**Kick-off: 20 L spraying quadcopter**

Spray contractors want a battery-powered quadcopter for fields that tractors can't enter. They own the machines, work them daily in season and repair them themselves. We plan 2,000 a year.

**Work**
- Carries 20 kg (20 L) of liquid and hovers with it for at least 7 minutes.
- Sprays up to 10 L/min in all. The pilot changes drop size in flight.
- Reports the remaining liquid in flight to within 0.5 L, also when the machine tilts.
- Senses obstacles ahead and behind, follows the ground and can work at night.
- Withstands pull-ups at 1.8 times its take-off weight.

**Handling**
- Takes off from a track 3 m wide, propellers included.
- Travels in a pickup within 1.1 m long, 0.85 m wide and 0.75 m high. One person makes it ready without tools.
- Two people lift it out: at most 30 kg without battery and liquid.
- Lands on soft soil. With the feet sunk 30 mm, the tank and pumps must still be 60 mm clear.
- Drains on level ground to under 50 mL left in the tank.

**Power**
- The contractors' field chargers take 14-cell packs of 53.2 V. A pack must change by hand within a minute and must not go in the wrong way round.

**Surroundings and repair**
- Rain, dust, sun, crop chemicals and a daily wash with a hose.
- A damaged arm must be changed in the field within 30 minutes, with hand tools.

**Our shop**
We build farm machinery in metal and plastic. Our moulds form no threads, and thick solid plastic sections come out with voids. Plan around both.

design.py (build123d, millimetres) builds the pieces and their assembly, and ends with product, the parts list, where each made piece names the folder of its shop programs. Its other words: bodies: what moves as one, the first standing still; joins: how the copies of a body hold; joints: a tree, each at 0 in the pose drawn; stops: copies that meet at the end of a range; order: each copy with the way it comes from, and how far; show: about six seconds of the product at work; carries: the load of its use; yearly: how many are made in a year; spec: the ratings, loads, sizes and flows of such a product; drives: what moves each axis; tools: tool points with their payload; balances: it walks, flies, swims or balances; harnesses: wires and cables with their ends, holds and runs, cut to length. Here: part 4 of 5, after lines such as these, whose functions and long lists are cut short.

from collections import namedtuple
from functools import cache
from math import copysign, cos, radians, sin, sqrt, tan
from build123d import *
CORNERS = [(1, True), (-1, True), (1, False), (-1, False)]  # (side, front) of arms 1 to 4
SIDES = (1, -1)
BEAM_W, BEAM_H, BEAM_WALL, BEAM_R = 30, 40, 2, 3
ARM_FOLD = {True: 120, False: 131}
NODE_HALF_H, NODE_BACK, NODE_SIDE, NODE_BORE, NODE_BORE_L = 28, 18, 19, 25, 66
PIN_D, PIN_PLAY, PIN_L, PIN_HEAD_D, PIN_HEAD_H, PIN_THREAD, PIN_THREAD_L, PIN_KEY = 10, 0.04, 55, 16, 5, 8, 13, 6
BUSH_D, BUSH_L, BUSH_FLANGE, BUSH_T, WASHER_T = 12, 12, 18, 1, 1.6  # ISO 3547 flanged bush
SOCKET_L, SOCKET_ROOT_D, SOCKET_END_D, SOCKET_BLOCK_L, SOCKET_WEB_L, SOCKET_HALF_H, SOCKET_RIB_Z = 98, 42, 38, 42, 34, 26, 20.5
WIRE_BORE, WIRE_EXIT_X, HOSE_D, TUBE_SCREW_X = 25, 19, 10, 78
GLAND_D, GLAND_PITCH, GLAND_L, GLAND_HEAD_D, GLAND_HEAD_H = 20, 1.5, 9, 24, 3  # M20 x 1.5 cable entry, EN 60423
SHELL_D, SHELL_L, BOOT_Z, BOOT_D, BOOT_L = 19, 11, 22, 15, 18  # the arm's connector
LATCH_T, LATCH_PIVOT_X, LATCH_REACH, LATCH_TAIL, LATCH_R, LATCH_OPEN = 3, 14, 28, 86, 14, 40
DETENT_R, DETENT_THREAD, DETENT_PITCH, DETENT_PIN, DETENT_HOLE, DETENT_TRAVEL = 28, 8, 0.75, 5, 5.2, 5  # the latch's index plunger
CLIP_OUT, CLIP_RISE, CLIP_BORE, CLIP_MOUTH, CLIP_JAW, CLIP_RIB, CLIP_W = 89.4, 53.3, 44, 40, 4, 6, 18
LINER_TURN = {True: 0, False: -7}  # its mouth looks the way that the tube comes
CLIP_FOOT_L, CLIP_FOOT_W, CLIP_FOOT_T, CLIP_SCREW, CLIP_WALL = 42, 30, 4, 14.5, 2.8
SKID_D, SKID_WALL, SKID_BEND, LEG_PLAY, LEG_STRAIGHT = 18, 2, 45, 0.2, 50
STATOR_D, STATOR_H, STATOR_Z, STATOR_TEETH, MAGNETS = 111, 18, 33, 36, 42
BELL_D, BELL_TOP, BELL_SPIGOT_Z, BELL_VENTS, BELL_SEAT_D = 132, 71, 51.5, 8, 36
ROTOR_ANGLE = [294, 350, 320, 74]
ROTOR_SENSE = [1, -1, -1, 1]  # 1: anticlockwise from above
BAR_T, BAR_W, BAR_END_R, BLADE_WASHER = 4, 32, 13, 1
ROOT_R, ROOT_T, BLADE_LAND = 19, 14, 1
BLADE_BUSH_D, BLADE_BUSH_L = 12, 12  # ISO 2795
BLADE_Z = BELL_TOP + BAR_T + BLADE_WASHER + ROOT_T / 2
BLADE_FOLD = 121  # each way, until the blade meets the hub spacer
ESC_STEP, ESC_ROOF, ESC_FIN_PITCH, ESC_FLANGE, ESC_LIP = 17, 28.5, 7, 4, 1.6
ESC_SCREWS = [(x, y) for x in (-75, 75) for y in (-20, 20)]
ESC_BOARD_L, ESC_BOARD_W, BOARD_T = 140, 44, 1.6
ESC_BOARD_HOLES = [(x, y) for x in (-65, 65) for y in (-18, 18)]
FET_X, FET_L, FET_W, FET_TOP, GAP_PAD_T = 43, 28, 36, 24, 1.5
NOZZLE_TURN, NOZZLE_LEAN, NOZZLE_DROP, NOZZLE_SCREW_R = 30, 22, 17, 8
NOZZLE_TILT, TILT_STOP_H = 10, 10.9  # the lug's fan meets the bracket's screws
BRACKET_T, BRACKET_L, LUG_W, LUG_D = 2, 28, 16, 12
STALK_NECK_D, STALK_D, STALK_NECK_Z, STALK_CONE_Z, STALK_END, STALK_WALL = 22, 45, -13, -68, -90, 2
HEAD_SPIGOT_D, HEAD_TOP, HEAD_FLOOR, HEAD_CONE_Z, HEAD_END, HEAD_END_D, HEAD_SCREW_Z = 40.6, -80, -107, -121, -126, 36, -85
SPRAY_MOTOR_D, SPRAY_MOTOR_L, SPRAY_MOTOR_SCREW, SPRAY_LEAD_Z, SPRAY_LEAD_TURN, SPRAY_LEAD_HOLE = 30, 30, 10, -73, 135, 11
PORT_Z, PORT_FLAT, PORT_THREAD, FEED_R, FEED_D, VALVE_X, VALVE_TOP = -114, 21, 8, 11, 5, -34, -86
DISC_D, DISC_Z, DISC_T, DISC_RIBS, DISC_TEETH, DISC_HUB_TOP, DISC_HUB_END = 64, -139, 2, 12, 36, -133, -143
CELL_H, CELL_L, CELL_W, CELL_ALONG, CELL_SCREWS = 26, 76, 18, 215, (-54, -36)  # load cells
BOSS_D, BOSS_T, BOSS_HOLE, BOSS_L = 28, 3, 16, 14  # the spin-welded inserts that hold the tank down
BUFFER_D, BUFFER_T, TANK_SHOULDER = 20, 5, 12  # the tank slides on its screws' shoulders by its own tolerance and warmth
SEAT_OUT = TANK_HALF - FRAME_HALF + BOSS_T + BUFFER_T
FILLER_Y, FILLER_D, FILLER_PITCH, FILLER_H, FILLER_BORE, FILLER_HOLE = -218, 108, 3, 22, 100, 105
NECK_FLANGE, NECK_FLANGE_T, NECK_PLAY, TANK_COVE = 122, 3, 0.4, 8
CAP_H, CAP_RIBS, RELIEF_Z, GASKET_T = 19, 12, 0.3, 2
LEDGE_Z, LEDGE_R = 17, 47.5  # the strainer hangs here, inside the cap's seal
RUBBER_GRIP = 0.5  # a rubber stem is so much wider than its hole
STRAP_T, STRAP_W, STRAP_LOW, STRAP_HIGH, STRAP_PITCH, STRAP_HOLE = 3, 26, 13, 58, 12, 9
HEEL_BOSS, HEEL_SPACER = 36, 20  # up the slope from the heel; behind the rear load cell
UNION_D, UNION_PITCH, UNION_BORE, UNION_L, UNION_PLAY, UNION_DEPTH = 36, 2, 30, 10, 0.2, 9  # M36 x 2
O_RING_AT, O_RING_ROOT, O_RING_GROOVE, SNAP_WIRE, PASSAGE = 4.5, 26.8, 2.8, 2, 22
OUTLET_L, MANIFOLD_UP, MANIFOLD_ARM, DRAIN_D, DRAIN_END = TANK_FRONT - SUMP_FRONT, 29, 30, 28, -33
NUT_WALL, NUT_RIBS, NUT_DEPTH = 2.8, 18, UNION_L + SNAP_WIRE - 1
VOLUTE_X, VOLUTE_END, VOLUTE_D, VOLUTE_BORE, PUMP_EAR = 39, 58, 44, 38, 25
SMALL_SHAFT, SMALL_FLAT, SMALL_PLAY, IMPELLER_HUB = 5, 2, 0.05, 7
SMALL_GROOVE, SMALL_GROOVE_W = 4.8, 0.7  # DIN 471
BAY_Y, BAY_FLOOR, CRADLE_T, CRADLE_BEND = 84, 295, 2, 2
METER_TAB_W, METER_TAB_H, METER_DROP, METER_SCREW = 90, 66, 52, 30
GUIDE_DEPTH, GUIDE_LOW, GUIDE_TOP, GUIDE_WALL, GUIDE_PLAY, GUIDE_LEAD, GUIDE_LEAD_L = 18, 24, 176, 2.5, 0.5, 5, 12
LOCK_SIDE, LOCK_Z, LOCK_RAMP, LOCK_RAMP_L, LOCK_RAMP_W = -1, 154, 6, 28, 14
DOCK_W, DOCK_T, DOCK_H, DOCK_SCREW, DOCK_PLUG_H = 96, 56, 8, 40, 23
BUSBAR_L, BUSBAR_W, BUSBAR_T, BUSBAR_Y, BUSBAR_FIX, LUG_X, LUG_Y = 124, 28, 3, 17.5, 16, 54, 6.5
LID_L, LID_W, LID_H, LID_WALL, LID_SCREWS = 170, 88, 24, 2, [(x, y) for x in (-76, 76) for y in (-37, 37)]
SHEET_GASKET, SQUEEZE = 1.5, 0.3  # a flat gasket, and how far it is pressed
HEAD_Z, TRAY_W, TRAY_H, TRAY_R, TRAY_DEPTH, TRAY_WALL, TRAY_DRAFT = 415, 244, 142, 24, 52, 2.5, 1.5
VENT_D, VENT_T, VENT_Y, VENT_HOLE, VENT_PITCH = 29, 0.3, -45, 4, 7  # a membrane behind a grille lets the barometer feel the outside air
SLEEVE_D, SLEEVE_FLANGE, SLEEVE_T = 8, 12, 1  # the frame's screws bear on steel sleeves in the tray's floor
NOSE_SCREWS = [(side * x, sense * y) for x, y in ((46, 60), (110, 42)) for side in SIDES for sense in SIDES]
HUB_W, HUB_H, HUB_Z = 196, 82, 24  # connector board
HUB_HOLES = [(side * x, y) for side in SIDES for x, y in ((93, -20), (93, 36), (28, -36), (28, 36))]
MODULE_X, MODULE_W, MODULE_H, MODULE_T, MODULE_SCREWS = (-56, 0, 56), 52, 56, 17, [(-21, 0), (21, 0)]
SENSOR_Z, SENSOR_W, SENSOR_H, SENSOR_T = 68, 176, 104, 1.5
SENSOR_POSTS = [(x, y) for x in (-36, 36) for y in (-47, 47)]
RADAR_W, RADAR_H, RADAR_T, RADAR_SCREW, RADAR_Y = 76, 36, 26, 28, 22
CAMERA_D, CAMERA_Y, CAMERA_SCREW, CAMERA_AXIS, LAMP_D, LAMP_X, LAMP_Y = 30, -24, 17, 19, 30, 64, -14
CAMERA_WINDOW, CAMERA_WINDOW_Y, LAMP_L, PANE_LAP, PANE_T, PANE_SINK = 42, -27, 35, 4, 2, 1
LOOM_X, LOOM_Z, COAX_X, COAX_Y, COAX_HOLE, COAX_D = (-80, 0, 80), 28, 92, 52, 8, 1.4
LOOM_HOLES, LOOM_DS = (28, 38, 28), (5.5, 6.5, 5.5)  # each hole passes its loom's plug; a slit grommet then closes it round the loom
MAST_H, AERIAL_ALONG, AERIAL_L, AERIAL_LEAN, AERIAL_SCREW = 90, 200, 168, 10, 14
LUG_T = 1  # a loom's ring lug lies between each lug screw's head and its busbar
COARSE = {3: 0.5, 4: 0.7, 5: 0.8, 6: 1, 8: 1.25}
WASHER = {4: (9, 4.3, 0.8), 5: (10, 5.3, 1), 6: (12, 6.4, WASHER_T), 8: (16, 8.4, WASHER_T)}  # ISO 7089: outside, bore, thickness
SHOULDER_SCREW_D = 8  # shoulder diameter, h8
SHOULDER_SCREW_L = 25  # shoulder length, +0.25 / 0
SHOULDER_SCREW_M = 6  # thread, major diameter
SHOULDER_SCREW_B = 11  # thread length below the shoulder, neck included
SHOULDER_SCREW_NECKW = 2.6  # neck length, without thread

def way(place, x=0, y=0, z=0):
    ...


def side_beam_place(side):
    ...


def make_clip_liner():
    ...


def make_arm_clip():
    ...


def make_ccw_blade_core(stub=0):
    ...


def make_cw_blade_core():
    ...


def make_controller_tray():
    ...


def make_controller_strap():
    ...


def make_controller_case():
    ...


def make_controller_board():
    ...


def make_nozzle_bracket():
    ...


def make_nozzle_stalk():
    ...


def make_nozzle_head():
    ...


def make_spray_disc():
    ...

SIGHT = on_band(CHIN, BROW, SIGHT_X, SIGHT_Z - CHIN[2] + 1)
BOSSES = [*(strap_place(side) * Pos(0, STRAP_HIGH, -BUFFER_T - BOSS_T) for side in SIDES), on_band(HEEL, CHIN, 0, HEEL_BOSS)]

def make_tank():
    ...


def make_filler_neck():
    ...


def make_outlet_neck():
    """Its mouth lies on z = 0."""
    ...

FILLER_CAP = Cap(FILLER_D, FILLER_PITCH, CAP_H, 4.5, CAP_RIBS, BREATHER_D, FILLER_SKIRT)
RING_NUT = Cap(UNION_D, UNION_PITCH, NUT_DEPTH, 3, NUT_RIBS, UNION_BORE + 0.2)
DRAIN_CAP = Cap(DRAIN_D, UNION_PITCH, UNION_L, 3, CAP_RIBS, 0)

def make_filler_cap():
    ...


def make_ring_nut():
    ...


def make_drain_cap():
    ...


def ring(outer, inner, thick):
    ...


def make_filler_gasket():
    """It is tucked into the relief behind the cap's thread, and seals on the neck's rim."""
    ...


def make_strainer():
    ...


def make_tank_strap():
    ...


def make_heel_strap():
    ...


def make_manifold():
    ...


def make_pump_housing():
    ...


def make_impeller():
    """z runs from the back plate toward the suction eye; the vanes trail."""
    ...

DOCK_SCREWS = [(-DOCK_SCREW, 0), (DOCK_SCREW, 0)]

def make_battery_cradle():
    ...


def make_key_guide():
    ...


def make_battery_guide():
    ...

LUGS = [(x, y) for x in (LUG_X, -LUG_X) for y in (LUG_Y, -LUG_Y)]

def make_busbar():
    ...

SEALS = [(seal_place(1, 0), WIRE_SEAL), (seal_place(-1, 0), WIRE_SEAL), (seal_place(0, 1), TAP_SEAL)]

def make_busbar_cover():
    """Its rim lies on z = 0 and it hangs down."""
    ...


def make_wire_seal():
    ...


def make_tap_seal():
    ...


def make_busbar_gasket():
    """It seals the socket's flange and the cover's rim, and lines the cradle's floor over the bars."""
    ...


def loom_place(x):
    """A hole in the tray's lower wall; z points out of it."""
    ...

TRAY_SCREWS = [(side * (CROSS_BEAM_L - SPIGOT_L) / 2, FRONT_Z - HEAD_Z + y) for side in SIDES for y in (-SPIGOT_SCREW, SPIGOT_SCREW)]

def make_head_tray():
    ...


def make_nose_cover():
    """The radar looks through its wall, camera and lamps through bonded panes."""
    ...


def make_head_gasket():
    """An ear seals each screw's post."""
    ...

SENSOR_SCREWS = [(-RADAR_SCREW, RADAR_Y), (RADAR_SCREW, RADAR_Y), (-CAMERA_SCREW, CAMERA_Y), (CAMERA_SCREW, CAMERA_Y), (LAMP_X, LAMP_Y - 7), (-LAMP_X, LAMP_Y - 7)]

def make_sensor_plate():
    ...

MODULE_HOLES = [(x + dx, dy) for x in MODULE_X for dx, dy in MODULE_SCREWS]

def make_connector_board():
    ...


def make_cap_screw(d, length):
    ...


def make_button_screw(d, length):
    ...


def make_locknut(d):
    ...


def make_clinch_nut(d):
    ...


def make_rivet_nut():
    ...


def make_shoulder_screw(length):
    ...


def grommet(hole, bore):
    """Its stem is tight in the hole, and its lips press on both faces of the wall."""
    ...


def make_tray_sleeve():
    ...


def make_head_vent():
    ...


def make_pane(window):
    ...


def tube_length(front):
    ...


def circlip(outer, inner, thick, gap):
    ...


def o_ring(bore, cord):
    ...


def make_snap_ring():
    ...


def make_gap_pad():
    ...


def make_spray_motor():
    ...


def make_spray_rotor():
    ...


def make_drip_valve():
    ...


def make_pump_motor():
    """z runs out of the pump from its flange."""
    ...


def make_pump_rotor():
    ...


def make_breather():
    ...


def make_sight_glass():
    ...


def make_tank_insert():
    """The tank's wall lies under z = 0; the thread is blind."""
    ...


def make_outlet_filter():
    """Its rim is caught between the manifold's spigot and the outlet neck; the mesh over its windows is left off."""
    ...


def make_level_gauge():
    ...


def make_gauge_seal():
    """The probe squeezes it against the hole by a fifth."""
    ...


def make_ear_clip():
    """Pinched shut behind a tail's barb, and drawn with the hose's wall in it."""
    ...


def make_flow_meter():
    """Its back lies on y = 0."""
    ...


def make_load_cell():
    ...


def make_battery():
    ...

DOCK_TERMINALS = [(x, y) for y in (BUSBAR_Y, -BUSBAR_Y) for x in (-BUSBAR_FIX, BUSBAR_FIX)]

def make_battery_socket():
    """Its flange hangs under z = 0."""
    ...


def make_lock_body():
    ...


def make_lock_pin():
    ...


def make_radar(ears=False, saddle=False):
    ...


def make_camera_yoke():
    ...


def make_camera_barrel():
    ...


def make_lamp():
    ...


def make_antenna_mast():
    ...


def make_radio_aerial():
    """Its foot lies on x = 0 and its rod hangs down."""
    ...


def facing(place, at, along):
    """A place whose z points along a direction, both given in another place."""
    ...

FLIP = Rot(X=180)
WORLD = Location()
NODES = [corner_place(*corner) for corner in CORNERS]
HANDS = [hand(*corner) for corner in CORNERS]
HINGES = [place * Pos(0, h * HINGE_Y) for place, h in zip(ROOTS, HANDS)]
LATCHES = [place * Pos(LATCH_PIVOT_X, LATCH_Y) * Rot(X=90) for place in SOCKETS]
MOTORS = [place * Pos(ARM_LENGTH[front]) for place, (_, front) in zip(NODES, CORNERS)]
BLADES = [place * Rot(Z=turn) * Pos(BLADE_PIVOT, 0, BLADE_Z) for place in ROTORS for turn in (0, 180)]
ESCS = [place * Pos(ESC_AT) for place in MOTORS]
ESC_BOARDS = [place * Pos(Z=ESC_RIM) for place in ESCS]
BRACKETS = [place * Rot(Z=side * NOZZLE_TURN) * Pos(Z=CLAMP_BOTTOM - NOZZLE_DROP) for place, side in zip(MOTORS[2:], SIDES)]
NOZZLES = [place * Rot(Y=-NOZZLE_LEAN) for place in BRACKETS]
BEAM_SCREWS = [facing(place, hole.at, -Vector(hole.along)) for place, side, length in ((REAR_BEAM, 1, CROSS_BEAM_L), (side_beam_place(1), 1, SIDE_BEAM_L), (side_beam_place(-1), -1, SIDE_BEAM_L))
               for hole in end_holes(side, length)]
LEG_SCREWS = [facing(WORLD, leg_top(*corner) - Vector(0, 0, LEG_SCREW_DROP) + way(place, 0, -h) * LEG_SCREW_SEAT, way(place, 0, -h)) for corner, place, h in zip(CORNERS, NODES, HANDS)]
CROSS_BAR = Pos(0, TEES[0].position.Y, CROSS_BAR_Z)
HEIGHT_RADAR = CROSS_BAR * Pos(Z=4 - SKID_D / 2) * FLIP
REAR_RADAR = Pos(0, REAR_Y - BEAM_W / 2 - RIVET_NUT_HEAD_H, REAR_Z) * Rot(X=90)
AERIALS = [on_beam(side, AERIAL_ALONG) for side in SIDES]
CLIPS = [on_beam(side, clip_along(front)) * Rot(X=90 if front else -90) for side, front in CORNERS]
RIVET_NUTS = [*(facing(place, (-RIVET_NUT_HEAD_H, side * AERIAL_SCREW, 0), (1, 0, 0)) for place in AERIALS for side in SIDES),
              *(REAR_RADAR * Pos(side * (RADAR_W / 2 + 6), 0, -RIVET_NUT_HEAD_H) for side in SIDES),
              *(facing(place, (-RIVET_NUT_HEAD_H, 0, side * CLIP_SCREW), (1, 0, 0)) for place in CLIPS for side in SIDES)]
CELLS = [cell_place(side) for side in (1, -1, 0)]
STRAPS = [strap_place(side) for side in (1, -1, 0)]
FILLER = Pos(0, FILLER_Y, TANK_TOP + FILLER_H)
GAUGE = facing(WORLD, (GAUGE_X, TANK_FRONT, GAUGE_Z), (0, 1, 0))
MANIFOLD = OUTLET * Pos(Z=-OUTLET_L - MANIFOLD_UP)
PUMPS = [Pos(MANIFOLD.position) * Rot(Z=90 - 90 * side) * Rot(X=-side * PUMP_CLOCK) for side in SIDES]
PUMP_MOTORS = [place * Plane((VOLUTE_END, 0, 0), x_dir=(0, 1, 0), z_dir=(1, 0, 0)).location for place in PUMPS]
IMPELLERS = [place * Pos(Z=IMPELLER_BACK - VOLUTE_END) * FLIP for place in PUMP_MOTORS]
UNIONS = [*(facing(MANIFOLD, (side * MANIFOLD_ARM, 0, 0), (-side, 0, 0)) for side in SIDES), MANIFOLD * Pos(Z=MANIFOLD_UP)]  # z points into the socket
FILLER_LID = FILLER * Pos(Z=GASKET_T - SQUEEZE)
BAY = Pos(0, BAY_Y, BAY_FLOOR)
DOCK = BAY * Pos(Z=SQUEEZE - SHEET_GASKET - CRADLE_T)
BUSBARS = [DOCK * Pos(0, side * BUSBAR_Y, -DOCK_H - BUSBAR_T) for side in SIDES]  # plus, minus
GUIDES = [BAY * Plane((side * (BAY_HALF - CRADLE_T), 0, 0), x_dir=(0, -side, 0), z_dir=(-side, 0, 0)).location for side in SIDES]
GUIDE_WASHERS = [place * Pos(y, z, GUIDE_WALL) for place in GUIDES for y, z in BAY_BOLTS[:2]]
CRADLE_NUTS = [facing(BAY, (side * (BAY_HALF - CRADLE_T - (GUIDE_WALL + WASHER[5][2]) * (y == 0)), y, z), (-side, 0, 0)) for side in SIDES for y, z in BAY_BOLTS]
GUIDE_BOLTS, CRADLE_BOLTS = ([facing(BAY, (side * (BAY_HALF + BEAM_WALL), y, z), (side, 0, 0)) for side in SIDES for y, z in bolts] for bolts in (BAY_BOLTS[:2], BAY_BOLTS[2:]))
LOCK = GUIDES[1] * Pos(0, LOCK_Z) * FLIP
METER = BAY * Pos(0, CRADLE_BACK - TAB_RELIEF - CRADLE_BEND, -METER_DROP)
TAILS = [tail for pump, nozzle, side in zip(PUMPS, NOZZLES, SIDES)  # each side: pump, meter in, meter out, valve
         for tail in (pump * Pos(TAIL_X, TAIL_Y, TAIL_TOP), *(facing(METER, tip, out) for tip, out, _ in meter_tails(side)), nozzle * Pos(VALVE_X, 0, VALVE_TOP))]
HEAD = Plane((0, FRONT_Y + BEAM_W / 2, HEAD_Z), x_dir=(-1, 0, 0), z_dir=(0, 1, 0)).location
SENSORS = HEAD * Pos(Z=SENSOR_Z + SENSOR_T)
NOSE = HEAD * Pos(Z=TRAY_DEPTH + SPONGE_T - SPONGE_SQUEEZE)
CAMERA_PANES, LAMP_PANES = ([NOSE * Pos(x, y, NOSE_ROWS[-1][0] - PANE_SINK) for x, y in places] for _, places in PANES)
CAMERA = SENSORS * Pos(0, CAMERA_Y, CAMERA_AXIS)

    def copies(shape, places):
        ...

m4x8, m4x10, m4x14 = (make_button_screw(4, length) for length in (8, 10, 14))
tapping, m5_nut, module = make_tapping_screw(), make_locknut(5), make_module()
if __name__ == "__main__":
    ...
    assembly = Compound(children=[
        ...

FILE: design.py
        *copies(make_ccw_blade_core(), [p for k, p in enumerate(BLADES) if ROTOR_SENSE[k // 2] > 0]),  # CCW blade core
        *copies(make_cw_blade_core(), [p for k, p in enumerate(BLADES) if ROTOR_SENSE[k // 2] < 0]),  # CW blade core
        *copies(ring(BLADE_BUSH_D, SHOULDER_SCREW_D + PIN_PLAY, BLADE_BUSH_L), [p * Pos(Z=-BLADE_BUSH_L / 2) for p in BLADES]),  # Blade bush
        *copies(ring(24, 8.4, BLADE_WASHER), [p * turn * Pos(Z=ROOT_T / 2) for p in BLADES for turn in (FLIP, WORLD)]),  # Blade washer
        *copies(ring(*WASHER[SHOULDER_SCREW_D]), [p * Pos(Z=BLADE_Z - BELL_TOP) for p in BLADES]),  # Blade bolt washer
        *copies(make_shoulder_screw(SHOULDER_SCREW_L), [p * Pos(Z=BLADE_Z - BELL_TOP + WASHER_T - SHOULDER_SCREW_L) for p in BLADES]),  # Blade bolt
        *copies(ring(*WASHER[SHOULDER_SCREW_M]), [p * FLIP * Pos(Z=BLADE_Z - BELL_TOP) for p in BLADES]),  # Blade nut washer
        *copies(make_locknut(SHOULDER_SCREW_M), [p * FLIP * Pos(Z=BLADE_Z - BELL_TOP + WASHER_T) for p in BLADES]),  # Blade nut
        *copies(make_controller_tray(), ESCS),  # Controller tray
        *copies(make_controller_strap(), ESCS),  # Controller strap
        *copies(make_controller_case(), ESCS),  # Controller case
        *copies(make_controller_board(), ESC_BOARDS),  # Controller board
        *copies(make_gap_pad(), [p * Pos(FET_X, 0, FET_TOP) for p in ESCS]),  # Thermal pad
        *copies(tapping, [p * Pos(x, y, BOARD_T) for p in ESC_BOARDS for x, y in ESC_BOARD_HOLES]),  # Controller board screw
        *copies(make_cap_screw(3, 30), [p * Pos(x, y, -ESC_FLANGE) * FLIP for p in ESCS for x, y in ESC_SCREWS]),  # Controller screw
        *copies(make_nozzle_bracket(), BRACKETS),  # Nozzle bracket
        *copies(m4x8, [p * Pos(side * NOZZLE_SCREW_R, 0, NOZZLE_DROP - BRACKET_T) * FLIP for p in BRACKETS for side in SIDES]),  # Bracket screw
        *copies(make_cap_screw(5, 30), [facing(p, (0, LUG_W / 2 + BRACKET_T, 0), (0, 1, 0)) for p in BRACKETS]),  # Tilt bolt
        *copies(m5_nut, [facing(p, (0, -LUG_W / 2 - BRACKET_T, 0), (0, -1, 0)) for p in BRACKETS]),  # Tilt nut
        *copies(make_nozzle_stalk(), NOZZLES),  # Nozzle stalk
        *copies(make_nozzle_head(), NOZZLES),  # Nozzle head
        *copies(make_button_screw(3, 6), [facing(p, (0, side * STALK_D / 2, HEAD_SCREW_Z), (0, side, 0)) for p in NOZZLES for side in SIDES]),  # Stalk screw
        *copies(make_spray_motor(), NOZZLES),  # Spray motor
        *copies(make_spray_rotor(), NOZZLES),  # Spray rotor
        *copies(make_cap_screw(3, 25), [p * Pos(0, side * SPRAY_MOTOR_SCREW, HEAD_END) * FLIP for p in NOZZLES for side in SIDES]),  # Spray motor screw
        *copies(make_spray_disc(), NOZZLES),  # Spray disc
        *copies(m5_nut, [p * Pos(Z=DISC_HUB_END) * FLIP for p in NOZZLES]),  # Disc nut
        *copies(make_drip_valve(), NOZZLES),  # Drip valve
        WORLD * make_tank(),  # Tank-1
        FILLER * Pos(Z=-FILLER_H) * make_filler_neck(),  # Filler neck-1
        UNIONS[2] * make_outlet_neck(),  # Outlet neck-1
        FILLER * Pos(Z=LEDGE_Z - FILLER_H) * make_strainer(),  # Strainer-1
        FILLER * make_filler_gasket(),  # Filler gasket-1
        FILLER_LID * FLIP * make_filler_cap(),  # Filler cap-1
        FILLER_LID * Pos(Z=NUT_WALL) * make_breather(),  # Breather-1
        SIGHT * make_sight_glass(),  # Sight glass-1
        GAUGE * make_gauge_seal(),  # Gauge seal-1
        GAUGE * make_level_gauge(),  # Level gauge-1
        *copies(make_tank_insert(), BOSSES),  # Tank insert
        *copies(ring(BUFFER_D, SHOULDER_SCREW_D, BUFFER_T), [p * Pos(Z=BOSS_T) for p in BOSSES]),  # Tank buffer
        *copies(make_tank_strap(), STRAPS[:2]),  # Tank strap
        STRAPS[2] * make_heel_strap(),  # Heel strap-1
        *copies(make_shoulder_screw(TANK_SHOULDER), [p * Pos(Z=BOSS_T) for p in BOSSES]),  # Tank screw
        *copies(make_button_screw(4, 12), [p * Pos(side * STRAP_PITCH / 2, STRAP_LOW, STRAP_T) for p in STRAPS[:2] for side in SIDES]),  # Strap screw
        *copies(ring(8, 4.3, HEEL_SPACER), [STRAPS[2] * Pos(side * STRAP_PITCH / 2, STRAP_LOW, -HEEL_SPACER) for side in SIDES]),  # Heel spacer
        *copies(make_button_screw(4, 30), [STRAPS[2] * Pos(side * STRAP_PITCH / 2, STRAP_LOW, STRAP_T) for side in SIDES]),  # Heel screw
        *copies(make_load_cell(), CELLS),  # Load cell
        *copies(make_button_screw(5, 12), [p * Pos(0, y, -BEAM_WALL) * FLIP for p in CELLS for y in CELL_SCREWS]),  # Load cell screw
        MANIFOLD * make_manifold(),  # Manifold-1
        UNIONS[2] * Pos(Z=UNION_DEPTH) * make_outlet_filter(),  # Outlet filter-1
        *copies(make_ring_nut(), [p * Pos(Z=-SNAP_WIRE) for p in UNIONS]),  # Ring nut
        *copies(make_snap_ring(), [p * Pos(Z=-SNAP_WIRE / 2) for p in UNIONS]),  # Snap ring
        *copies(o_ring(26.5, 2), [p * Pos(Z=O_RING_AT) for p in UNIONS]),  # Union O-ring
        MANIFOLD * Pos(Z=DRAIN_END - GASKET_T) * ring(DRAIN_D + RUBBER_GRIP, PASSAGE - 4, GASKET_T),  # Drain gasket-1
        MANIFOLD * Pos(Z=DRAIN_END - GASKET_T + SQUEEZE) * make_drain_cap(),  # Drain cap-1
        *copies(make_pump_housing(), PUMPS),  # Pump housing
        *copies(make_impeller(), IMPELLERS),  # Impeller
        *copies(circlip(7, SMALL_GROOVE, 0.6, 0.8), [p * Pos(Z=IMPELLER_HUB + 0.1) for p in IMPELLERS]),  # Impeller circlip
        *copies(make_pump_motor(), PUMP_MOTORS),  # Pump motor
        *copies(make_pump_rotor(), PUMP_MOTORS),  # Pump rotor
        *copies(o_ring(35.5, 1.5), [p * Pos(Z=-3) for p in PUMP_MOTORS]),  # Pump O-ring
        *copies(tapping, [p * Pos(side * PUMP_EAR, 0, 2) for p in PUMP_MOTORS for side in SIDES]),  # Pump screw
        METER * make_flow_meter(),  # Flow meter-1
        *copies(m4x8, [facing(METER, (side * METER_SCREW, -CRADLE_T, 0), (0, -1, 0)) for side in SIDES]),  # Meter screw
        *copies(make_ear_clip(), TAILS),  # Hose clip
        BAY * make_battery_cradle(),  # Battery cradle-1
        *copies(make_clinch_nut(4), [BAY * Pos(x, y) for x, y in LID_SCREWS]),  # Floor nut
        GUIDES[0] * make_key_guide(),  # Key guide-1
        GUIDES[1] * make_battery_guide(),  # Battery guide-1
        *copies(make_button_screw(5, 16), GUIDE_BOLTS),  # Guide bolt
        *copies(ring(*WASHER[5]), GUIDE_WASHERS),  # Guide washer
        *copies(make_button_screw(5, 12), CRADLE_BOLTS),  # Cradle bolt
        *copies(m5_nut, CRADLE_NUTS),  # Cradle nut
        BAY * make_battery(),  # Battery-1
        LOCK * make_lock_body(),  # Battery lock body-1
        LOCK * make_lock_pin(),  # Battery lock pin-1
        DOCK * make_battery_socket(),  # Battery socket-1
        BAY * Pos(Z=-SHEET_GASKET - CRADLE_T) * make_busbar_gasket(),  # Busbar gasket-1
        *copies(m4x8, [BAY * Pos(x, y) for x, y in DOCK_SCREWS]),  # Socket screw
        *copies(make_busbar(), BUSBARS),  # Busbar
        *copies(make_clinch_nut(5), [p * Pos(x, y, BUSBAR_T) for p in BUSBARS for x, y in LUGS]),  # Busbar nut
        *copies(make_button_screw(5, 10), [DOCK * Pos(x, y, -DOCK_H - BUSBAR_T) * FLIP for x, y in DOCK_TERMINALS]),  # Busbar screw
        *copies(make_button_screw(5, 8), [p * Pos(x, y, -LUG_T) * FLIP for p in BUSBARS for x, y in LUGS]),  # Lug screw
        DOCK * make_busbar_cover(),  # Busbar cover-1
        *copies(make_wire_seal(), [DOCK * place for place, _ in SEALS[:2]]),  # Wire seal
        DOCK * SEALS[2][0] * make_tap_seal(),  # Tap seal-1
        *copies(m4x10, [DOCK * Pos(x, y, -3) * FLIP for x, y in LID_SCREWS]),  # Busbar cover screw
        HEAD * make_head_tray(),  # Head tray-1
        HEAD * Pos(0, VENT_Y, TRAY_WALL) * make_head_vent(),  # Head vent-1
        *copies(make_tray_sleeve(), [HEAD * Pos(x, y) for x, y in TRAY_SCREWS]),  # Tray sleeve
        *copies(make_button_screw(5, 16), [HEAD * Pos(x, y, TRAY_WALL + SLEEVE_T) for x, y in TRAY_SCREWS]),  # Tray screw
        *copies(grommet(LOOM_HOLES[0], LOOM_DS[0]), [HEAD * loom_place(x) for x in LOOM_X[::2]]),  # Loom grommet
        HEAD * loom_place(LOOM_X[1]) * grommet(LOOM_HOLES[1], LOOM_DS[1]),  # Payload grommet-1
        *copies(grommet(COAX_HOLE, COAX_D), [HEAD * Pos(-side * COAX_X, COAX_Y) * FLIP for side in SIDES]),  # Coax grommet
        HEAD * Pos(Z=HUB_Z) * make_connector_board(),  # Connector board-1
        *copies(tapping, [HEAD * Pos(x, y, HUB_Z + BOARD_T) for x, y in HUB_HOLES]),  # Connector board screw
        HEAD * Pos(MODULE_X[0], 0, HUB_Z) * module,  # Radio module-1
        HEAD * Pos(MODULE_X[1], 0, HUB_Z) * module,  # Flight controller-1
        HEAD * Pos(MODULE_X[2], 0, HUB_Z) * module,  # Positioning module-1
        *copies(make_button_screw(3, 8), [HEAD * Pos(x, y, HUB_Z + BOARD_T) for x, y in MODULE_HOLES]),  # Module screw
        HEAD * Pos(Z=SENSOR_Z) * make_sensor_plate(),  # Sensor plate-1
        *copies(tapping, [SENSORS * Pos(x, y) for x, y in SENSOR_POSTS]),  # Sensor plate screw
        SENSORS * Pos(0, RADAR_Y) * make_radar(),  # Front radar-1
        SENSORS * Pos(0, CAMERA_Y) * make_camera_yoke(),  # Camera yoke-1
        CAMERA * make_camera_barrel(),  # Camera barrel-1
        *copies(make_lamp(), [SENSORS * Pos(side * LAMP_X, LAMP_Y) for side in SIDES]),  # Lamp
        *copies(m4x8, [HEAD * Pos(x, y, SENSOR_Z) * FLIP for x, y in SENSOR_SCREWS]),  # Sensor screw
        HEAD * Pos(Z=TRAY_DEPTH) * make_head_gasket(),  # Head gasket-1
        NOSE * make_nose_cover(),  # Nose cover-1
        CAMERA_PANES[0] * make_pane(CAMERA_WINDOW),  # Camera pane-1
        *copies(make_pane(LAMP_D), LAMP_PANES),  # Lamp pane
        *copies(tapping, [NOSE * Pos(x, y, TRAY_WALL) for x, y in NOSE_SCREWS]),  # Nose screw
        *copies(make_rivet_nut(), RIVET_NUTS),  # Rivet nut
        REAR_RADAR * make_radar(ears=True),  # Rear radar-1
        *copies(m4x14, [REAR_RADAR * Pos(side * (RADAR_W / 2 + 6), 0, 3) for side in SIDES]),  # Rear radar screw
        HEIGHT_RADAR * make_radar(saddle=True),  # Height radar-1
        *copies(make_button_screw(4, 25), [CROSS_BAR * Pos(side * RADAR_SCREW, 0, SKID_D / 2) for side in SIDES]),  # Height radar screw
        *copies(make_antenna_mast(), [p * Pos(Z=NODE_HALF_H) for p in NODES[:2]]),  # Antenna mast
        *copies(make_radio_aerial(), AERIALS),  # Radio aerial
        *copies(m4x14, [facing(p, (3, side * AERIAL_SCREW, 0), (1, 0, 0)) for p in AERIALS for side in SIDES]),  # Aerial screw
        *copies(make_arm_clip(), CLIPS),  # Arm clip
        *copies(make_clip_liner(), [p * Pos(CLIP_OUT, CLIP_RISE) * Rot(Z=LINER_TURN[front]) for p, (_, front) in zip(CLIPS, CORNERS)]),  # Clip liner
        *copies(m4x14, [facing(p, (CLIP_FOOT_T, 0, side * CLIP_SCREW), (1, 0, 0)) for p in CLIPS for side in SIDES]),  # Clip screw
    ])


# ---- The product

UP, DOWN, FORE, AFT = Vector(0, 0, 1), Vector(0, 0, -1), Vector(0, 1, 0), Vector(0, -1, 0)
ARMS = range(4)
ARM_NAMES = ["front right", "front left", "rear right", "rear left"]
SIDE_NAMES = ["right", "left"]
NODE_COPIES = [f"{name.capitalize()} node-1" for name in ARM_NAMES]
TUBE_COPIES = ["Front arm tube-1", "Front arm tube-2", "Rear arm tube-1", "Rear arm tube-2"]
BLADE_COPIES = ["CCW blade-1", "CCW blade-2", "CW blade-1", "CW blade-2", "CW blade-3", "CW blade-4", "CCW blade-3", "CCW blade-4"]
CORE_COPIES = [copy.replace("-", " core-") for copy in BLADE_COPIES]
TAIL_COPIES = [copy for k in (1, 2) for copy in (f"Pump housing-{k}", "Flow meter-1", "Flow meter-1", f"Drip valve-{k}")]
SEAL_COPIES = ["Wire seal-1", "Wire seal-2", "Tap seal-1"]
BLACK_METAL, BLACK_ANODISED, BLACK_PLASTIC, YELLOW, STAINLESS = "#1c1e22 paint", "#1c1e22 anodised", "#17181b plastic", "#f2dc72 plastic", "stainless steel"
ALLOY, DIE_CAST, NYLON, STEEL, SHEET = "aluminium 6061-T6", "aluminium A380", "PA6-GF30", "stainless steel 304", "aluminium 5052-H32"


def one(piece, k=0):
    return f"{piece}-{k + 1}"


def some(piece, count, k=0):
    """The k-th set of so many copies."""
    return [one(piece, k * count + i) for i in range(count)]


def each(k, *pieces):
    return [one(piece, k) for piece in pieces]


def thread(d, start, end, pitch=0, male=False):
    return {"male": male, "d": d, "pitch": pitch or COARSE[d], "from": start, "to": end}


def cap_thread(cap):
    return thread(cap.thread, (0, 0, cap.depth - cap.skirt), (0, 0, RELIEF_Z + cap.relief), cap.pitch)


def made(material, finish, *names, **more):
    return {name: {"folder": name.lower().replace(" ", "_"), "material": material, "finish": finish, **more} for name in names}


def unit(name, material, finish, grams, **more):
    return {"bought": name, "material": material, "finish": finish, "grams": grams, **more}


def standard(size, *names):  # machine screws without a locknut go in with medium thread locker
    return {name: {"bought": size, "material": STAINLESS, "finish": STAINLESS} for name in names}


MOTOR = "frameless outer-rotor brushless motor 111 x 18, 92 rpm/V, 54 V 1900 W"
SPRAY_MOTOR = "sealed brushless atomiser motor 30 x 30 with driver, 54 V 60 W, 15000 rpm"
PUMP_MOTOR = "canned brushless pump motor 42 x 42 with driver and wet rotor, 54 V 75 W, 9000 rpm"
DETENT = "mini index plunger for sheet metal M8x0.75, pin 5, travel 5, no rest position, stainless"
ARM_CONNECTOR = "IP67 hybrid circular connector, 2 x 50 A and 4 signal pins, 250 V"
PLUNGER = "index plunger M10x1, pin 5, travel 5, no rest position"
GIMBAL = "1080p camera on a one-axis servo gimbal, 12 V 2 W"
RADAR_THREADS = [thread(4, (side * RADAR_SCREW, 0, 0), (side * RADAR_SCREW, 0, 13)) for side in SIDES]
SHOULDER_THREADS = [thread(SHOULDER_SCREW_M, (0, 0, -SHOULDER_SCREW_NECKW), (0, 0, -SHOULDER_SCREW_B), male=True)]

PIECES = {
    **made(ALLOY, BLACK_ANODISED, "Rear beam", "Front beam", "Right beam", "Left beam", "Front right node", "Front left node", "Rear right node", "Rear left node",
           "Right skid", "Left skid", "Cross bar", "Blade clamp"),
    **made(ALLOY, BLACK_ANODISED, "Root socket",
           threads=[thread(GLAND_D, (WIRE_EXIT_X, 0, s * SOCKET_HALF_H), (WIRE_EXIT_X, 0, s * (SOCKET_HALF_H - GLAND_L - 1)), GLAND_PITCH) for s in SIDES]),
    **made(ALLOY, "aluminium", "Bearing spacer"),
    **made(ALLOY, "aluminium", "Nozzle head"),
    **made(DIE_CAST, BLACK_METAL, "Motor base", "Motor clamp", "Motor bell", "Controller case"),
    **made(SHEET, BLACK_ANODISED, "Battery cradle", "Sensor plate", "Tank strap", "Heel strap"),
    **made("structural steel S355", BLACK_METAL, "Nozzle bracket"),
    **made(STEEL, STAINLESS, "Hinge pin"),
    **made("stainless steel 420", "blackened steel", "Latch lever", threads=[thread(DETENT_THREAD, (DETENT_R, 0, LATCH_T), (DETENT_R, 0, 0), DETENT_PITCH)]),  # hardened once stamped and tapped
    **made("stainless steel 303", STAINLESS, "Motor shaft", "Latch eccentric"),
    **made("copper", "tin", "Busbar"),
    **made(NYLON, BLACK_PLASTIC, "CCW blade", "CW blade", "CCW blade core", "CW blade core"),
    **made(NYLON, BLACK_PLASTIC, "Cross bar tee", "Controller tray", "Controller strap", "Nozzle stalk", "Battery guide", "Key guide", "Arm clip"),
    **made("PP", BLACK_PLASTIC, "Pump housing", "Strainer"),
    **made("PP", BLACK_PLASTIC, "Filler cap", threads=[cap_thread(FILLER_CAP)]),
    **made("PP", BLACK_PLASTIC, "Ring nut", threads=[cap_thread(RING_NUT)]),
    **made("PP", BLACK_PLASTIC, "Drain cap", threads=[cap_thread(DRAIN_CAP)]),
    **made("PP", BLACK_PLASTIC, "Manifold", threads=[thread(DRAIN_D, (0, 0, DRAIN_END), (0, 0, DRAIN_END + UNION_L), UNION_PITCH, True),
                                                    *(thread(UNION_D, (s * MANIFOLD_ARM, 0, 0), (s * (MANIFOLD_ARM - UNION_L), 0, 0), UNION_PITCH, True) for s in SIDES)]),
    **made("HDPE", YELLOW, "Tank"),
    **made("HDPE", YELLOW, "Filler neck", threads=[thread(FILLER_D, (0, 0, FILLER_H), (0, 0, NECK_FLANGE_T + 1.5 * FILLER_PITCH), FILLER_PITCH, True)]),
    **made("HDPE", YELLOW, "Outlet neck", threads=[thread(UNION_D, (0, 0, 0), (0, 0, OUTLET_L), UNION_PITCH, True)]),
    **made("acetal (POM)", BLACK_PLASTIC, "Spray disc"),
    **made("acetal (POM)", "white plastic", "Impeller"),
    **made("ASA", "#24262b plastic", "Head tray", "Nose cover"),
    **made("PC-ABS V0", BLACK_PLASTIC, "Busbar cover"),
    **made("rubber EPDM", "black rubber", "Foot pad", "Filler gasket", "Clip liner", "Busbar gasket", "Wire seal", "Tap seal"),
    **made("foam", "black rubber", "Head gasket"),  # closed-cell EPDM
    **made("FR4", "green", "Controller board", "Connector board"),
    **made(ALLOY, BLACK_ANODISED, "Hub spacer"),
    **standard("ISO7380 M3x6", "Stalk screw"),
    **standard("ISO7380 M3x8", "Module screw"),
    **standard("ISO7380 M4x6", "Tube screw"),
    **standard("ISO7380 M4x8", "Bracket screw", "Meter screw", "Socket screw", "Sensor screw"),
    **standard("ISO7380 M4x10", "Busbar cover screw"),
    **standard("ISO7380 M4x12", "Strap screw"),
    **standard("ISO7380 M4x14", "Rear radar screw", "Aerial screw", "Clip screw"),
    **standard("ISO7380 M4x25", "Height radar screw"),
    **standard("ISO7380 M4x30", "Heel screw"),
    **standard("ISO7380 M5x8", "Lug screw"),
    **standard("ISO7380 M5x10", "Leg screw", "Busbar screw"),
    **standard("ISO7380 M5x12", "Beam screw", "Load cell screw", "Cradle bolt"),
    **standard("ISO7380 M5x16", "Tray screw", "Guide bolt", "Eccentric screw"),
    **standard("ISO7380 M5x30", "Tee screw"),
    **standard("ISO4762 M3x25", "Spray motor screw"),
    **standard("ISO4762 M3x30", "Controller screw"),
    **standard("ISO4762 M4x20", "Clamp screw"),
    **standard("ISO4762 M4x35", "Hub screw"),
    **standard("ISO4762 M5x30", "Tilt bolt"),
    **standard("ISO7040 M5", "Tilt nut", "Disc nut", "Cradle nut"),
    **standard("ISO7040 M6", "Blade nut"),
    **standard("ISO7040 M8", "Hinge nut"),
    **standard("ISO7089 M4", "Hub washer"),
    **standard("ISO7089 M5", "Guide washer"),
    **standard("ISO7089 M6", "Blade nut washer"),
    **standard("ISO7089 M8", "Hinge washer", "Blade bolt washer"),
    **standard("CLINCH M4", "Floor nut"),
    **standard("CLINCH M5", "Busbar nut"),
    **standard("TAPPING 2.9x9.5", "Controller board screw", "Pump screw", "Connector board screw", "Sensor plate screw", "Nose screw"),
    "Bearing outer ring": {"bought": "BEARING 6002"},
    "Bearing inner ring": {"bought": "BEARING 6002"},
    "Wave washer": unit("wave spring washer for a 32 mm bearing, 31.6 x 26.4 x 0.4, 50 N at 1.6 high", "spring steel", "blackened steel", 0.74, flexible=True),
    "Bore circlip": unit("bore circlip DIN 472 32 x 1.2, groove 33.7 x 1.3", "spring steel", "blackened steel", 2.3, flexible=True),
    "Shaft circlip": unit("shaft circlip DIN 471 15 x 1, groove 14.3 x 1.1", "spring steel", "blackened steel", 0.7, flexible=True),
    "Impeller circlip": unit("shaft circlip DIN 471 5 x 0.6, groove 4.8 x 0.7", "stainless spring steel", STAINLESS, 0.08, flexible=True),
    "Blade bolt": unit("shoulder screw 8 x 25, M6, ISO 7379, 12.9", "alloy steel 12.9, zinc flake", "zinc steel", 17.1, threads=SHOULDER_THREADS),
    "Blade bush": unit("sintered bronze bush 8 x 12 x 12, ISO 2795", "sintered bronze", "bronze", 5),
    "Rivet nut": unit("blind rivet nut M4, reduced head, sheet 0.5-3, steel", "zinc steel", "zinc steel", 1.1, threads=[thread(4, (0, 0, -5.5), (0, 0, -10))]),
    "Latch stop": unit("grooved pin ISO 8745 4 x 8, stainless", STAINLESS, STAINLESS, 0.8),
    "Snap ring": unit("round wire snap ring DIN 7993 A30, on a shaft 30, wire 2", "stainless spring steel", STAINLESS, 2.2, flexible=True),
    "Latch stud": unit("low-head shoulder screw 8 x 3, M6, stainless", STAINLESS, STAINLESS, 7, threads=[thread(6, (0, 0, 0), (0, 0, -8.9), male=True)]),
    "Latch lock body": unit(DETENT, STAINLESS, STAINLESS, 5, threads=[thread(DETENT_THREAD, (0, 0, LATCH_T), (0, 0, 0.2), DETENT_PITCH, True)]),
    "Latch lock pin": unit(DETENT, "stainless steel pin with a pa6 knob", BLACK_PLASTIC, 6),
    "Hinge bush": unit("flanged composite bush 10 x 12 x 12, flange 18", "mild steel strip with sintered bronze and PTFE lining", "tin-plated steel", 4.2),
    "Blade washer": unit("friction washer 8.4 x 24 x 1, nylon", "nylon", "white plastic", 0.5),
    "Tube insert": unit("knurled tube insert M5 for a 14 mm bore", "aluminium", "aluminium", 6, threads=[thread(5, (0, 0, 0), (0, 0, 16))]),
    "Tank insert": unit("spin-weld tank boss with a blind brass thread M6 x 12, flange 28, for a 16 mm hole", "HDPE", YELLOW, 9, threads=[thread(6, (0, 0, BOSS_T), (0, 0, BOSS_T - 12))]),
    "Tank screw": unit("shoulder screw 8 x 12, M6, ISO 7379, stainless", STAINLESS, STAINLESS, 12, threads=SHOULDER_THREADS),
    "Tank buffer": unit("cellular rubber washer 8 x 20 x 5", "rubber EPDM", "black rubber", 1),
    "Heel spacer": unit("aluminium round spacer M4 x 20, plain, outside 8", "aluminium", BLACK_ANODISED, 1.9),
    "Outlet filter": unit("top-hat suction filter 21 x 60, 50 mesh stainless on a PP cage", "PP", "#2f5fa8 plastic", 5),

    "Sight glass": unit("push-in level sight glass in a rubber rim, for a 12 mm hole", "rubber FKM", "black rubber", 4),
    "Arm receptacle": unit(f"{ARM_CONNECTOR}: M20x1.5 receptacle with O-ring and potted leads", "aluminium", BLACK_METAL, 22,
                           threads=[thread(GLAND_D, (0, 0, 0), (0, 0, -GLAND_L), GLAND_PITCH, True), thread(SHELL_D, (0, 0, GLAND_HEAD_H), (0, 0, GLAND_HEAD_H + SHELL_L), 1, True)]),
    "Arm plug": unit(f"{ARM_CONNECTOR}: angled plug with coupling nut", "PA6", BLACK_PLASTIC, 24, threads=[thread(SHELL_D, (0, 0, 0), (0, 0, SHELL_L), 1)]),
    "Socket plug": unit("blanking plug M20x1.5 with O-ring, IP68", "PA6", BLACK_PLASTIC, 3, threads=[thread(GLAND_D, (0, 0, 0), (0, 0, 3 - GLAND_L), GLAND_PITCH, True)]),
    **{name: unit(f"slit sealing grommet for a hole of {hole} and a cable of {d} mm, 2.5 mm panel", "rubber EPDM", "black rubber", grams, flexible=True) for name, hole, d, grams in (
        ("Loom grommet", LOOM_HOLES[0], LOOM_DS[0], 4.5), ("Payload grommet", LOOM_HOLES[1], LOOM_DS[1], 8), ("Coax grommet", COAX_HOLE, COAX_D, 0.5))},
    "Tray sleeve": unit("headed compression limiter M5, 8 x 2.5, head 12 x 1", STAINLESS, STAINLESS, 1.2),
    "Head vent": unit("self-adhesive oleophobic vent membrane on a PET backing, 29 x 0.3, 20 open, IP67", "PET", "white plastic", 0.2),
    "Camera pane": unit("toughened glass disc 50 x 2", "glass", "clear glass", 9.8),
    "Lamp pane": unit("toughened glass disc 38 x 2", "glass", "clear glass", 5.7),
    "Union O-ring": {"bought": "ORING 26.5x2", "material": "rubber FKM"},
    "Pump O-ring": {"bought": "ORING 35.5x1.5", "material": "rubber FKM"},
    "Drain gasket": unit("flat sealing washer 18 x 28.5 x 2", "rubber FKM", "black rubber", 1),
    "Hose clip": unit("stepless ear clip 10.1 to 11.8, band 6, stainless", STAINLESS, STAINLESS, 1.5, set=True),
    "Thermal pad": unit("self-adhesive silicone thermal gap pad 28 x 36, 2 thick", "silicone", "grey rubber", 5),  # drawn squeezed by a quarter
    # The tubes' maker cuts, drills and slots them to the drawing
    "Front arm tube": unit(f"roll-wrapped carbon tube 32 x 28, cut to {tube_length(True)} and slotted", "carbon fibre", BLACK_PLASTIC, 178),
    "Rear arm tube": unit(f"roll-wrapped carbon tube 32 x 28, cut to {tube_length(False)} and slotted", "carbon fibre", BLACK_PLASTIC, 166),
    "Stator core": unit(MOTOR, "electrical steel", "dark grey paint", 480),
    "Stator winding": unit(MOTOR, "copper", "copper", 270),
    "Magnet ring": unit(MOTOR, "steel", "#dfe2e6 paint", 320),
    "Spray motor": unit(SPRAY_MOTOR, "aluminium", BLACK_METAL, 62, threads=[thread(3, (0, s * SPRAY_MOTOR_SCREW, HEAD_FLOOR), (0, s * SPRAY_MOTOR_SCREW, HEAD_FLOOR + 8)) for s in SIDES]),
    "Spray rotor": unit(SPRAY_MOTOR, STAINLESS, STAINLESS, 34, threads=[thread(5, (0, 0, DISC_HUB_END + 2), (0, 0, DISC_HUB_END - 8), male=True)]),
    "Pump motor": unit(PUMP_MOTOR, "PPS", BLACK_PLASTIC, 130),
    "Pump rotor": unit(PUMP_MOTOR, STAINLESS, STAINLESS, 50),
    "Drip valve": unit("diaphragm anti-drip valve, M8x1 to 8 mm hose, opens at 0.3 bar", "PP", "#56603a plastic", 10,
                       threads=[thread(PORT_THREAD, (-PORT_FLAT, 0, PORT_Z), (6 - PORT_FLAT, 0, PORT_Z), 1, True)]),  # set upright in thread sealant
    "Breather": unit("push-in tank breather valve for a 12 mm hole", "rubber FKM", "black rubber", 4),
    "Gauge seal": unit("top-hat tank grommet for a 12 mm hole and a 9 mm stem", "rubber FKM", "black rubber", 1.5),
    "Level gauge": unit("push-in liquid level sensor with a barbed 9 mm probe, 12 V 0.1 W", "PP", BLACK_PLASTIC, 10),
    "Flow meter": unit("two-channel ultrasonic flow meter, 8 mm hose, 12 V 0.5 W", "PP", BLACK_PLASTIC, 130, threads=[thread(4, (s * METER_SCREW, 0, 0), (s * METER_SCREW, 8, 0)) for s in SIDES]),
    "Load cell": unit("beam load cell 30 kg with CAN amplifier, 12 V 0.2 W", "aluminium", BLACK_METAL, 90,
                      threads=[*(thread(5, (0, y, 0), (0, y, 14)) for y in CELL_SCREWS),
                               *(thread(4, (SEAT_OUT, s * STRAP_PITCH / 2, STRAP_LOW), (SEAT_OUT - 10, s * STRAP_PITCH / 2, STRAP_LOW)) for s in SIDES)]),
    "Battery": unit("smart lithium battery 14S 53.2 V 20 Ah, 200 A (300 A for 30 s), with power switch, soft start, protection and thermistor", "PC", "#34373d plastic", 8000),
    "Battery socket": unit("potted blind-mate battery socket 200 A (300 A for 30 s) with CAN pins and a 7.5 A fused tap", "PBT", BLACK_PLASTIC, 110,
                           threads=[*(thread(5, (x, y, -DOCK_H), (x, y, -0.2)) for x, y in DOCK_TERMINALS), *(thread(4, (x, y, 0), (x, y, 2 - DOCK_H)) for x, y in DOCK_SCREWS)]),
    "Battery lock body": unit(PLUNGER, "zinc steel", "zinc steel", 10, threads=[thread(10, (0, 0, -1), (0, 0, -17), 1, True)]),
    "Battery lock pin": unit(PLUNGER, "steel pin, blackened, with a pa6 knob", BLACK_PLASTIC, 10),
    **{name: unit(sold, "aluminium", BLACK_METAL, 65, threads=[thread(3, (x, y, 0), (x, y, -8)) for x, y in MODULE_SCREWS]) for name, sold in (
        ("Radio module", "plug-in control and video radio module, 12 V 3 W"), ("Flight controller", "plug-in flight controller with damped IMU and barometer, 12 V 2 W"),
        ("Positioning module", "plug-in dual-antenna RTK receiver with compass, 12 V 1 W"))},
    "Front radar": unit("24 GHz obstacle radar, CAN, 12 V 2 W", "PBT", BLACK_PLASTIC, 80, threads=RADAR_THREADS),
    "Height radar": unit("24 GHz terrain radar for an 18 mm tube, CAN, 12 V 2 W", "PBT", BLACK_PLASTIC, 80, threads=RADAR_THREADS),
    "Rear radar": unit("24 GHz flat obstacle radar, CAN, 12 V 2 W", "PBT", BLACK_PLASTIC, 55),
    "Camera yoke": unit(GIMBAL, "PC", BLACK_PLASTIC, 30, threads=[thread(4, (s * CAMERA_SCREW, 0, 0), (s * CAMERA_SCREW, 0, 9)) for s in SIDES]),
    "Camera barrel": unit(GIMBAL, "PC", "dark grey plastic", 25),
    "Lamp": unit("sealed LED lamp 30 mm with driver, 54 V 8 W", "aluminium", "white plastic", 30, threads=[thread(4, (0, -7, 0), (0, -7, 9))]),
    "Antenna mast": unit("GNSS helix antenna on a mast, M6 stud", "ASA", BLACK_PLASTIC, 40, threads=[thread(6, (0, 0, 0), (0, 0, -8), male=True)]),
    "Radio aerial": unit("2.4 GHz rod antenna with flange foot", "ASA", "#3a4654 plastic", 25),
}


def joint(name, kind, on, place, limits=None, axis=(0, 0, 1), **more):
    return {"name": name, "type": kind, "on": on, "moves": name, "at": place.position, "axis": way(place, *axis), **({"range": limits} if limits else {}), **more}


def stowed(k):
    """Rotor k turned square to its arm, with both blades folded toward the frame."""
    turn = (90 - ROTOR_ANGLE[k]) % 360
    return {f"{ARM_NAMES[k]} rotor": turn, f"{ARM_NAMES[k]} blade 1": 90, f"{ARM_NAMES[k]} blade 2": -90}


def ready_to_fold(k):
    """Latch open and blades stowed; a front arm folds over the folded rear one."""
    rear_first = {**ready_to_fold(k + 2), f"{ARM_NAMES[k + 2]} arm": ARM_FOLD[False]} if CORNERS[k][1] else {}
    return {**rear_first, f"{ARM_NAMES[k]} latch": LATCH_OPEN, **stowed(k)}


BODIES, JOINTS, JOINS, STOPS, DRIVES = {"frame": ["Rear beam-1"]}, [], [], [], []
for k, name in enumerate(ARM_NAMES):
    front = CORNERS[k][1]
    arm, rotor, latch, detent = (f"{name} {word}" for word in ("arm", "rotor", "latch", "detent"))
    socket, lever, pin = each(k, "Root socket", "Latch lever", "Latch lock pin")
    BODIES[arm] = [TUBE_COPIES[k], *each(k, "Root socket", "Latch stud", "Latch stop", "Arm receptacle", "Arm plug", "Socket plug", "Motor base", "Motor clamp", "Stator core", "Stator winding",
                                         "Wave washer", "Bore circlip", "Controller tray", "Controller strap", "Controller case", "Controller board", "Thermal pad"),
                   *(copy for piece in ("Hinge bush", "Tube screw", "Bearing outer ring") for copy in some(piece, 2, k)),
                   *(copy for piece in ("Clamp screw", "Controller screw", "Controller board screw") for copy in some(piece, 4, k))]
    BODIES[rotor] = [*each(k, "Motor shaft", "Motor bell", "Magnet ring", "Bearing spacer", "Shaft circlip", "Hub spacer"),
                     *(copy for piece in ("Hub screw", "Hub washer", "Blade washer") for copy in some(piece, 4, k)),
                     *(copy for piece in ("Bearing inner ring", "Blade clamp", "Blade bolt", "Blade bolt washer", "Blade nut", "Blade nut washer") for copy in some(piece, 2, k))]
    BODIES[latch], BODIES[detent] = [lever, one("Latch lock body", k)], [pin]
    JOINTS += [joint(arm, "hinge", "frame", HINGES[k], [0, ARM_FOLD[front]], (0, 0, HANDS[k]), after=ready_to_fold(k), holds_by=[lever, one("Latch eccentric", k)]),
               joint(latch, "hinge", arm, LATCHES[k], [0, LATCH_OPEN], after={detent: DETENT_TRAVEL}, holds_by=[pin, socket]),
               joint(detent, "slide", latch, LATCHES[k] * Pos(DETENT_R), [0, DETENT_TRAVEL]),
               joint(rotor, "hinge", arm, MOTORS[k] * Pos(Z=STATOR_Z))]
    DRIVES.append({"joint": rotor, "by": each(k, "Stator core", "Magnet ring"), "rated": 7, "peak": 16, "speed": 17400})  # the controllers' cap, 2,900 rpm
    STOPS += [*({"joint": arm, "at": angle, "between": [socket, NODE_COPIES[k]]} for angle in (0, ARM_FOLD[front])),
              {"joint": latch, "at": LATCH_OPEN, "between": [lever, one("Latch stop", k)]}]
    for i in (0, 1):
        blade, core, bush = BLADE_COPIES[2 * k + i], CORE_COPIES[2 * k + i], one("Blade bush", 2 * k + i)
        BODIES[f"{name} blade {i + 1}"] = [blade, core, bush]
        JOINS += [[blade, core, "overmould"], [bush, core, "press"]]
        JOINTS.append(joint(f"{name} blade {i + 1}", "hinge", rotor, BLADES[2 * k + i], [-BLADE_FOLD, BLADE_FOLD],
                            holds_by=[one("Blade washer", 4 * k + 2 * i), blade]))
    JOINS += [[NODE_COPIES[k], "Front beam-1" if front else "Rear beam-1", "glue"], [NODE_COPIES[k], f"{SIDE_NAMES[k % 2].capitalize()} beam-1", "glue"],
              [TUBE_COPIES[k], socket, "glue"], [one("Motor clamp", k), TUBE_COPIES[k], "clamp"], [one("Controller strap", k), TUBE_COPIES[k], "clamp"],
              *([copy, socket, "press"] for copy in (*some("Hinge bush", 2, k), one("Latch stop", k))),
              [*each(k, "Stator core", "Motor base"), "glue"], [*each(k, "Magnet ring", "Motor bell"), "glue"], [*each(k, "Thermal pad", "Controller case"), "glue"],
              *([copy, one("Motor shaft", k), "press"] for copy in some("Bearing inner ring", 2, k)), [one("Bearing outer ring", 2 * k + 1), one("Motor base", k), "glue"],
              [*each(k, "Clip liner", "Arm clip"), "glue"]]
for k, name in enumerate(SIDE_NAMES):
    arm, nozzle, disc, pump = f"rear {name} arm", f"{name} nozzle", f"{name} disc", f"{name} pump"
    BODIES[arm] += [*each(k, "Nozzle bracket", "Tilt bolt", "Tilt nut"), *some("Bracket screw", 2, k)]
    BODIES[nozzle] = [*each(k, "Nozzle stalk", "Nozzle head", "Spray motor", "Drip valve"), *some("Stalk screw", 2, k), *some("Spray motor screw", 2, k), one("Hose clip", 4 * k + 3)]
    BODIES[disc], BODIES[pump] = each(k, "Spray rotor", "Spray disc", "Disc nut"), each(k, "Pump rotor", "Impeller", "Impeller circlip")
    JOINTS += [joint(nozzle, "hinge", arm, NOZZLES[k], [-NOZZLE_TILT, NOZZLE_TILT], (0, 1, 0), holds_by=each(k, "Nozzle bracket", "Nozzle stalk")),
               joint(disc, "hinge", nozzle, NOZZLES[k] * Pos(Z=HEAD_FLOOR)), joint(pump, "hinge", "frame", PUMP_MOTORS[k])]
    DRIVES += [{"joint": disc, "by": each(k, "Spray motor", "Spray rotor"), "rated": 0.035, "peak": 0.08, "speed": 90000},
               {"joint": pump, "by": each(k, "Pump motor", "Pump rotor"), "rated": 0.07, "peak": 0.15, "speed": 54000}]
    JOINS += [[one("Tube insert", k), "Cross bar-1", "press"], *([nut, one("Busbar", k), "press"] for nut in some("Busbar nut", 4, k)),
              *([pad, f"{name.capitalize()} skid-1", "glue"] for pad in some("Foot pad", 2, k))]
BODIES.update({"camera": ["Camera barrel-1"], "battery": ["Battery-1"], "battery lock": ["Battery lock pin-1"], "filler cap": ["Filler cap-1", "Filler gasket-1", "Breather-1"],
               "drain cap": ["Drain cap-1", "Drain gasket-1"]})
JOINTS += [joint("camera", "hinge", "frame", CAMERA, [-20, 45], (1, 0, 0)), joint("battery lock", "slide", "frame", LOCK, [0, 5]),
           joint("battery", "slide", "frame", BAY, [0, GUIDE_TOP + 10], after={"battery lock": 5}, comes_out=True, holds_by="hand"),  # lifted by hand; the lock pin holds it down
           joint("filler cap", "screw", "frame", FILLER, [0, 1260], pitch=FILLER_PITCH, comes_out=True),
           joint("drain cap", "screw", "frame", MANIFOLD * Pos(Z=DRAIN_END) * FLIP, [0, 1620], pitch=UNION_PITCH, comes_out=True)]
DRIVES.append({"joint": "camera", "by": ["Camera yoke-1", "Camera barrel-1"], "rated": 0.02, "peak": 0.05, "speed": 90})
JOINS += [["Filler neck-1", "Tank-1", "weld"], ["Outlet neck-1", "Tank-1", "weld"], ["Sight glass-1", "Tank-1", "press"], ["Gauge seal-1", "Tank-1", "press"],
          *([insert, "Tank-1", "weld"] for insert in some("Tank insert", 3)), ["Breather-1", "Filler cap-1", "press"],
          ["Level gauge-1", "Gauge seal-1", "press"], ["Strainer-1", "Filler neck-1", "rests"],
          ["Drain gasket-1", "Drain cap-1", "press"], ["Filler gasket-1", "Filler cap-1", "press"],  # caught behind the thread
          ["Busbar gasket-1", "Battery cradle-1", "glue"], *([seal, "Busbar gasket-1", "glue"] for seal in SEAL_COPIES), ["Head gasket-1", "Head tray-1", "glue"], ["Head vent-1", "Head tray-1", "glue"],
          *([pane, "Nose cover-1", "glue"] for pane in ("Camera pane-1", *some("Lamp pane", 2))), *([sleeve, "Head tray-1", "glue"] for sleeve in some("Tray sleeve", 4)),
          *([one("Hose clip", k), copy, "crimp"] for k, copy in enumerate(TAIL_COPIES)), *([nut, "Battery cradle-1", "press"] for nut in some("Floor nut", 4)),
          *([nut, f"{name} beam-1", "crimp"] for k, name in enumerate(("Right", "Left", "Rear", "Right", "Left", "Right", "Left")) for nut in some("Rivet nut", 2, k))]  # upset behind the wall


def put(what, source=None, travel=60, **more):
    return {"put": [what] if isinstance(what, str) else list(what), **({"from": source, "travel": travel} if source else {}), **more}


def group(name, steps, source, travel):
    return [{"group": name, "steps": steps}, put("@" + name, source, travel)]


def screws(piece, places, first=0, travel=30):
    """Each goes in along its own axis."""
    return [put(one(piece, first + i), way(place, z=1), travel) for i, place in enumerate(places)]


def frame_steps():
    up_slope, right = way(side_beam_place(1), y=1), Vector(1, 0, 0)
    return [put("Rear beam-1"), put(NODE_COPIES[2], right), put(NODE_COPIES[3], -right), put(["Right beam-1", "Left beam-1"], up_slope),
            *group("frame front", [put("Front beam-1"), put(NODE_COPIES[0], right), put(NODE_COPIES[1], -right)], up_slope, 60),
            *screws("Beam screw", BEAM_SCREWS)]


def gear_steps():
    steps = [put("Cross bar-1"), put("Height radar-1", DOWN), put(some("Height radar screw", 2), UP)]
    for k, side in enumerate(SIDES):
        out, tube = Vector(side, 0, 0), f"{SIDE_NAMES[k].capitalize()} skid-1"
        steps += [put(one("Tube insert", k), out), put(one("Cross bar tee", k), out),
                  *group(f"{SIDE_NAMES[k]} skid", [put(tube), put(some("Foot pad", 2, k), along=tube)], out, 60), put(one("Tee screw", k), out)]
    return [*group("landing gear", steps, DOWN, 80), *screws("Leg screw", LEG_SCREWS)]


def bay_steps():
    busbars = [step for k in (0, 1) for step in group(f"busbar {k + 1}", [put(one("Busbar", k)), put(some("Busbar nut", 4, k), UP)], DOWN, 60)]
    cradle = [put("Battery cradle-1"), put(some("Floor nut", 4), UP), put("Busbar gasket-1", DOWN), put("Battery socket-1", DOWN), put(some("Socket screw", 2), UP), *busbars,
              put(some("Busbar screw", 4), DOWN), put(some("Lug screw", 8), DOWN), put(SEAL_COPIES, DOWN)]  # lug screws and seals go in with their wires, when the looms are laid
    steps = [*screws("Rivet nut", RIVET_NUTS), *group("cradle", cradle, DOWN, 160)]
    for k, side in enumerate(SIDES):
        out = Vector(side, 0, 0)
        steps += [put("Battery guide-1" if side == LOCK_SIDE else "Key guide-1", -out, 30), put([*some("Guide bolt", 2, k), one("Cradle bolt", k)], out), put(some("Guide washer", 2, k), -out, 30),
                  put(some("Cradle nut", 3, k), -out, 30), put(one("Radio aerial", k), out), put(some("Aerial screw", 2, k), out)]
        for arm in (k, k + 2):
            steps += [put(one("Arm clip", arm), out), put(some("Clip screw", 2, arm), out), put(one("Clip liner", arm), FORE, 25)]
    for k, place in enumerate(CELLS):
        steps += [put(one("Load cell", k), way(place, z=1)), put(some("Load cell screw", 2, k), way(place, z=-1), 70)]
    return steps + [put(["Battery lock body-1", "Battery lock pin-1"], way(LOCK, z=1), 25), put("Rear radar-1", AFT), put(some("Rear radar screw", 2), AFT), put(some("Antenna mast", 2), UP)]


def head_steps():
    tray = [put("Head tray-1"), put(some("Tray sleeve", 4), FORE), put("Head vent-1", FORE), put("Head gasket-1", FORE)]
    hub = [put("Connector board-1"), put(["Radio module-1", "Flight controller-1", "Positioning module-1"], AFT), put(some("Module screw", 6), FORE)]
    return [*group("tray", tray, FORE, 60), put(some("Tray screw", 4), FORE, 80), *group("avionics", hub, FORE, 80), put(some("Connector board screw", len(HUB_HOLES)), FORE)]
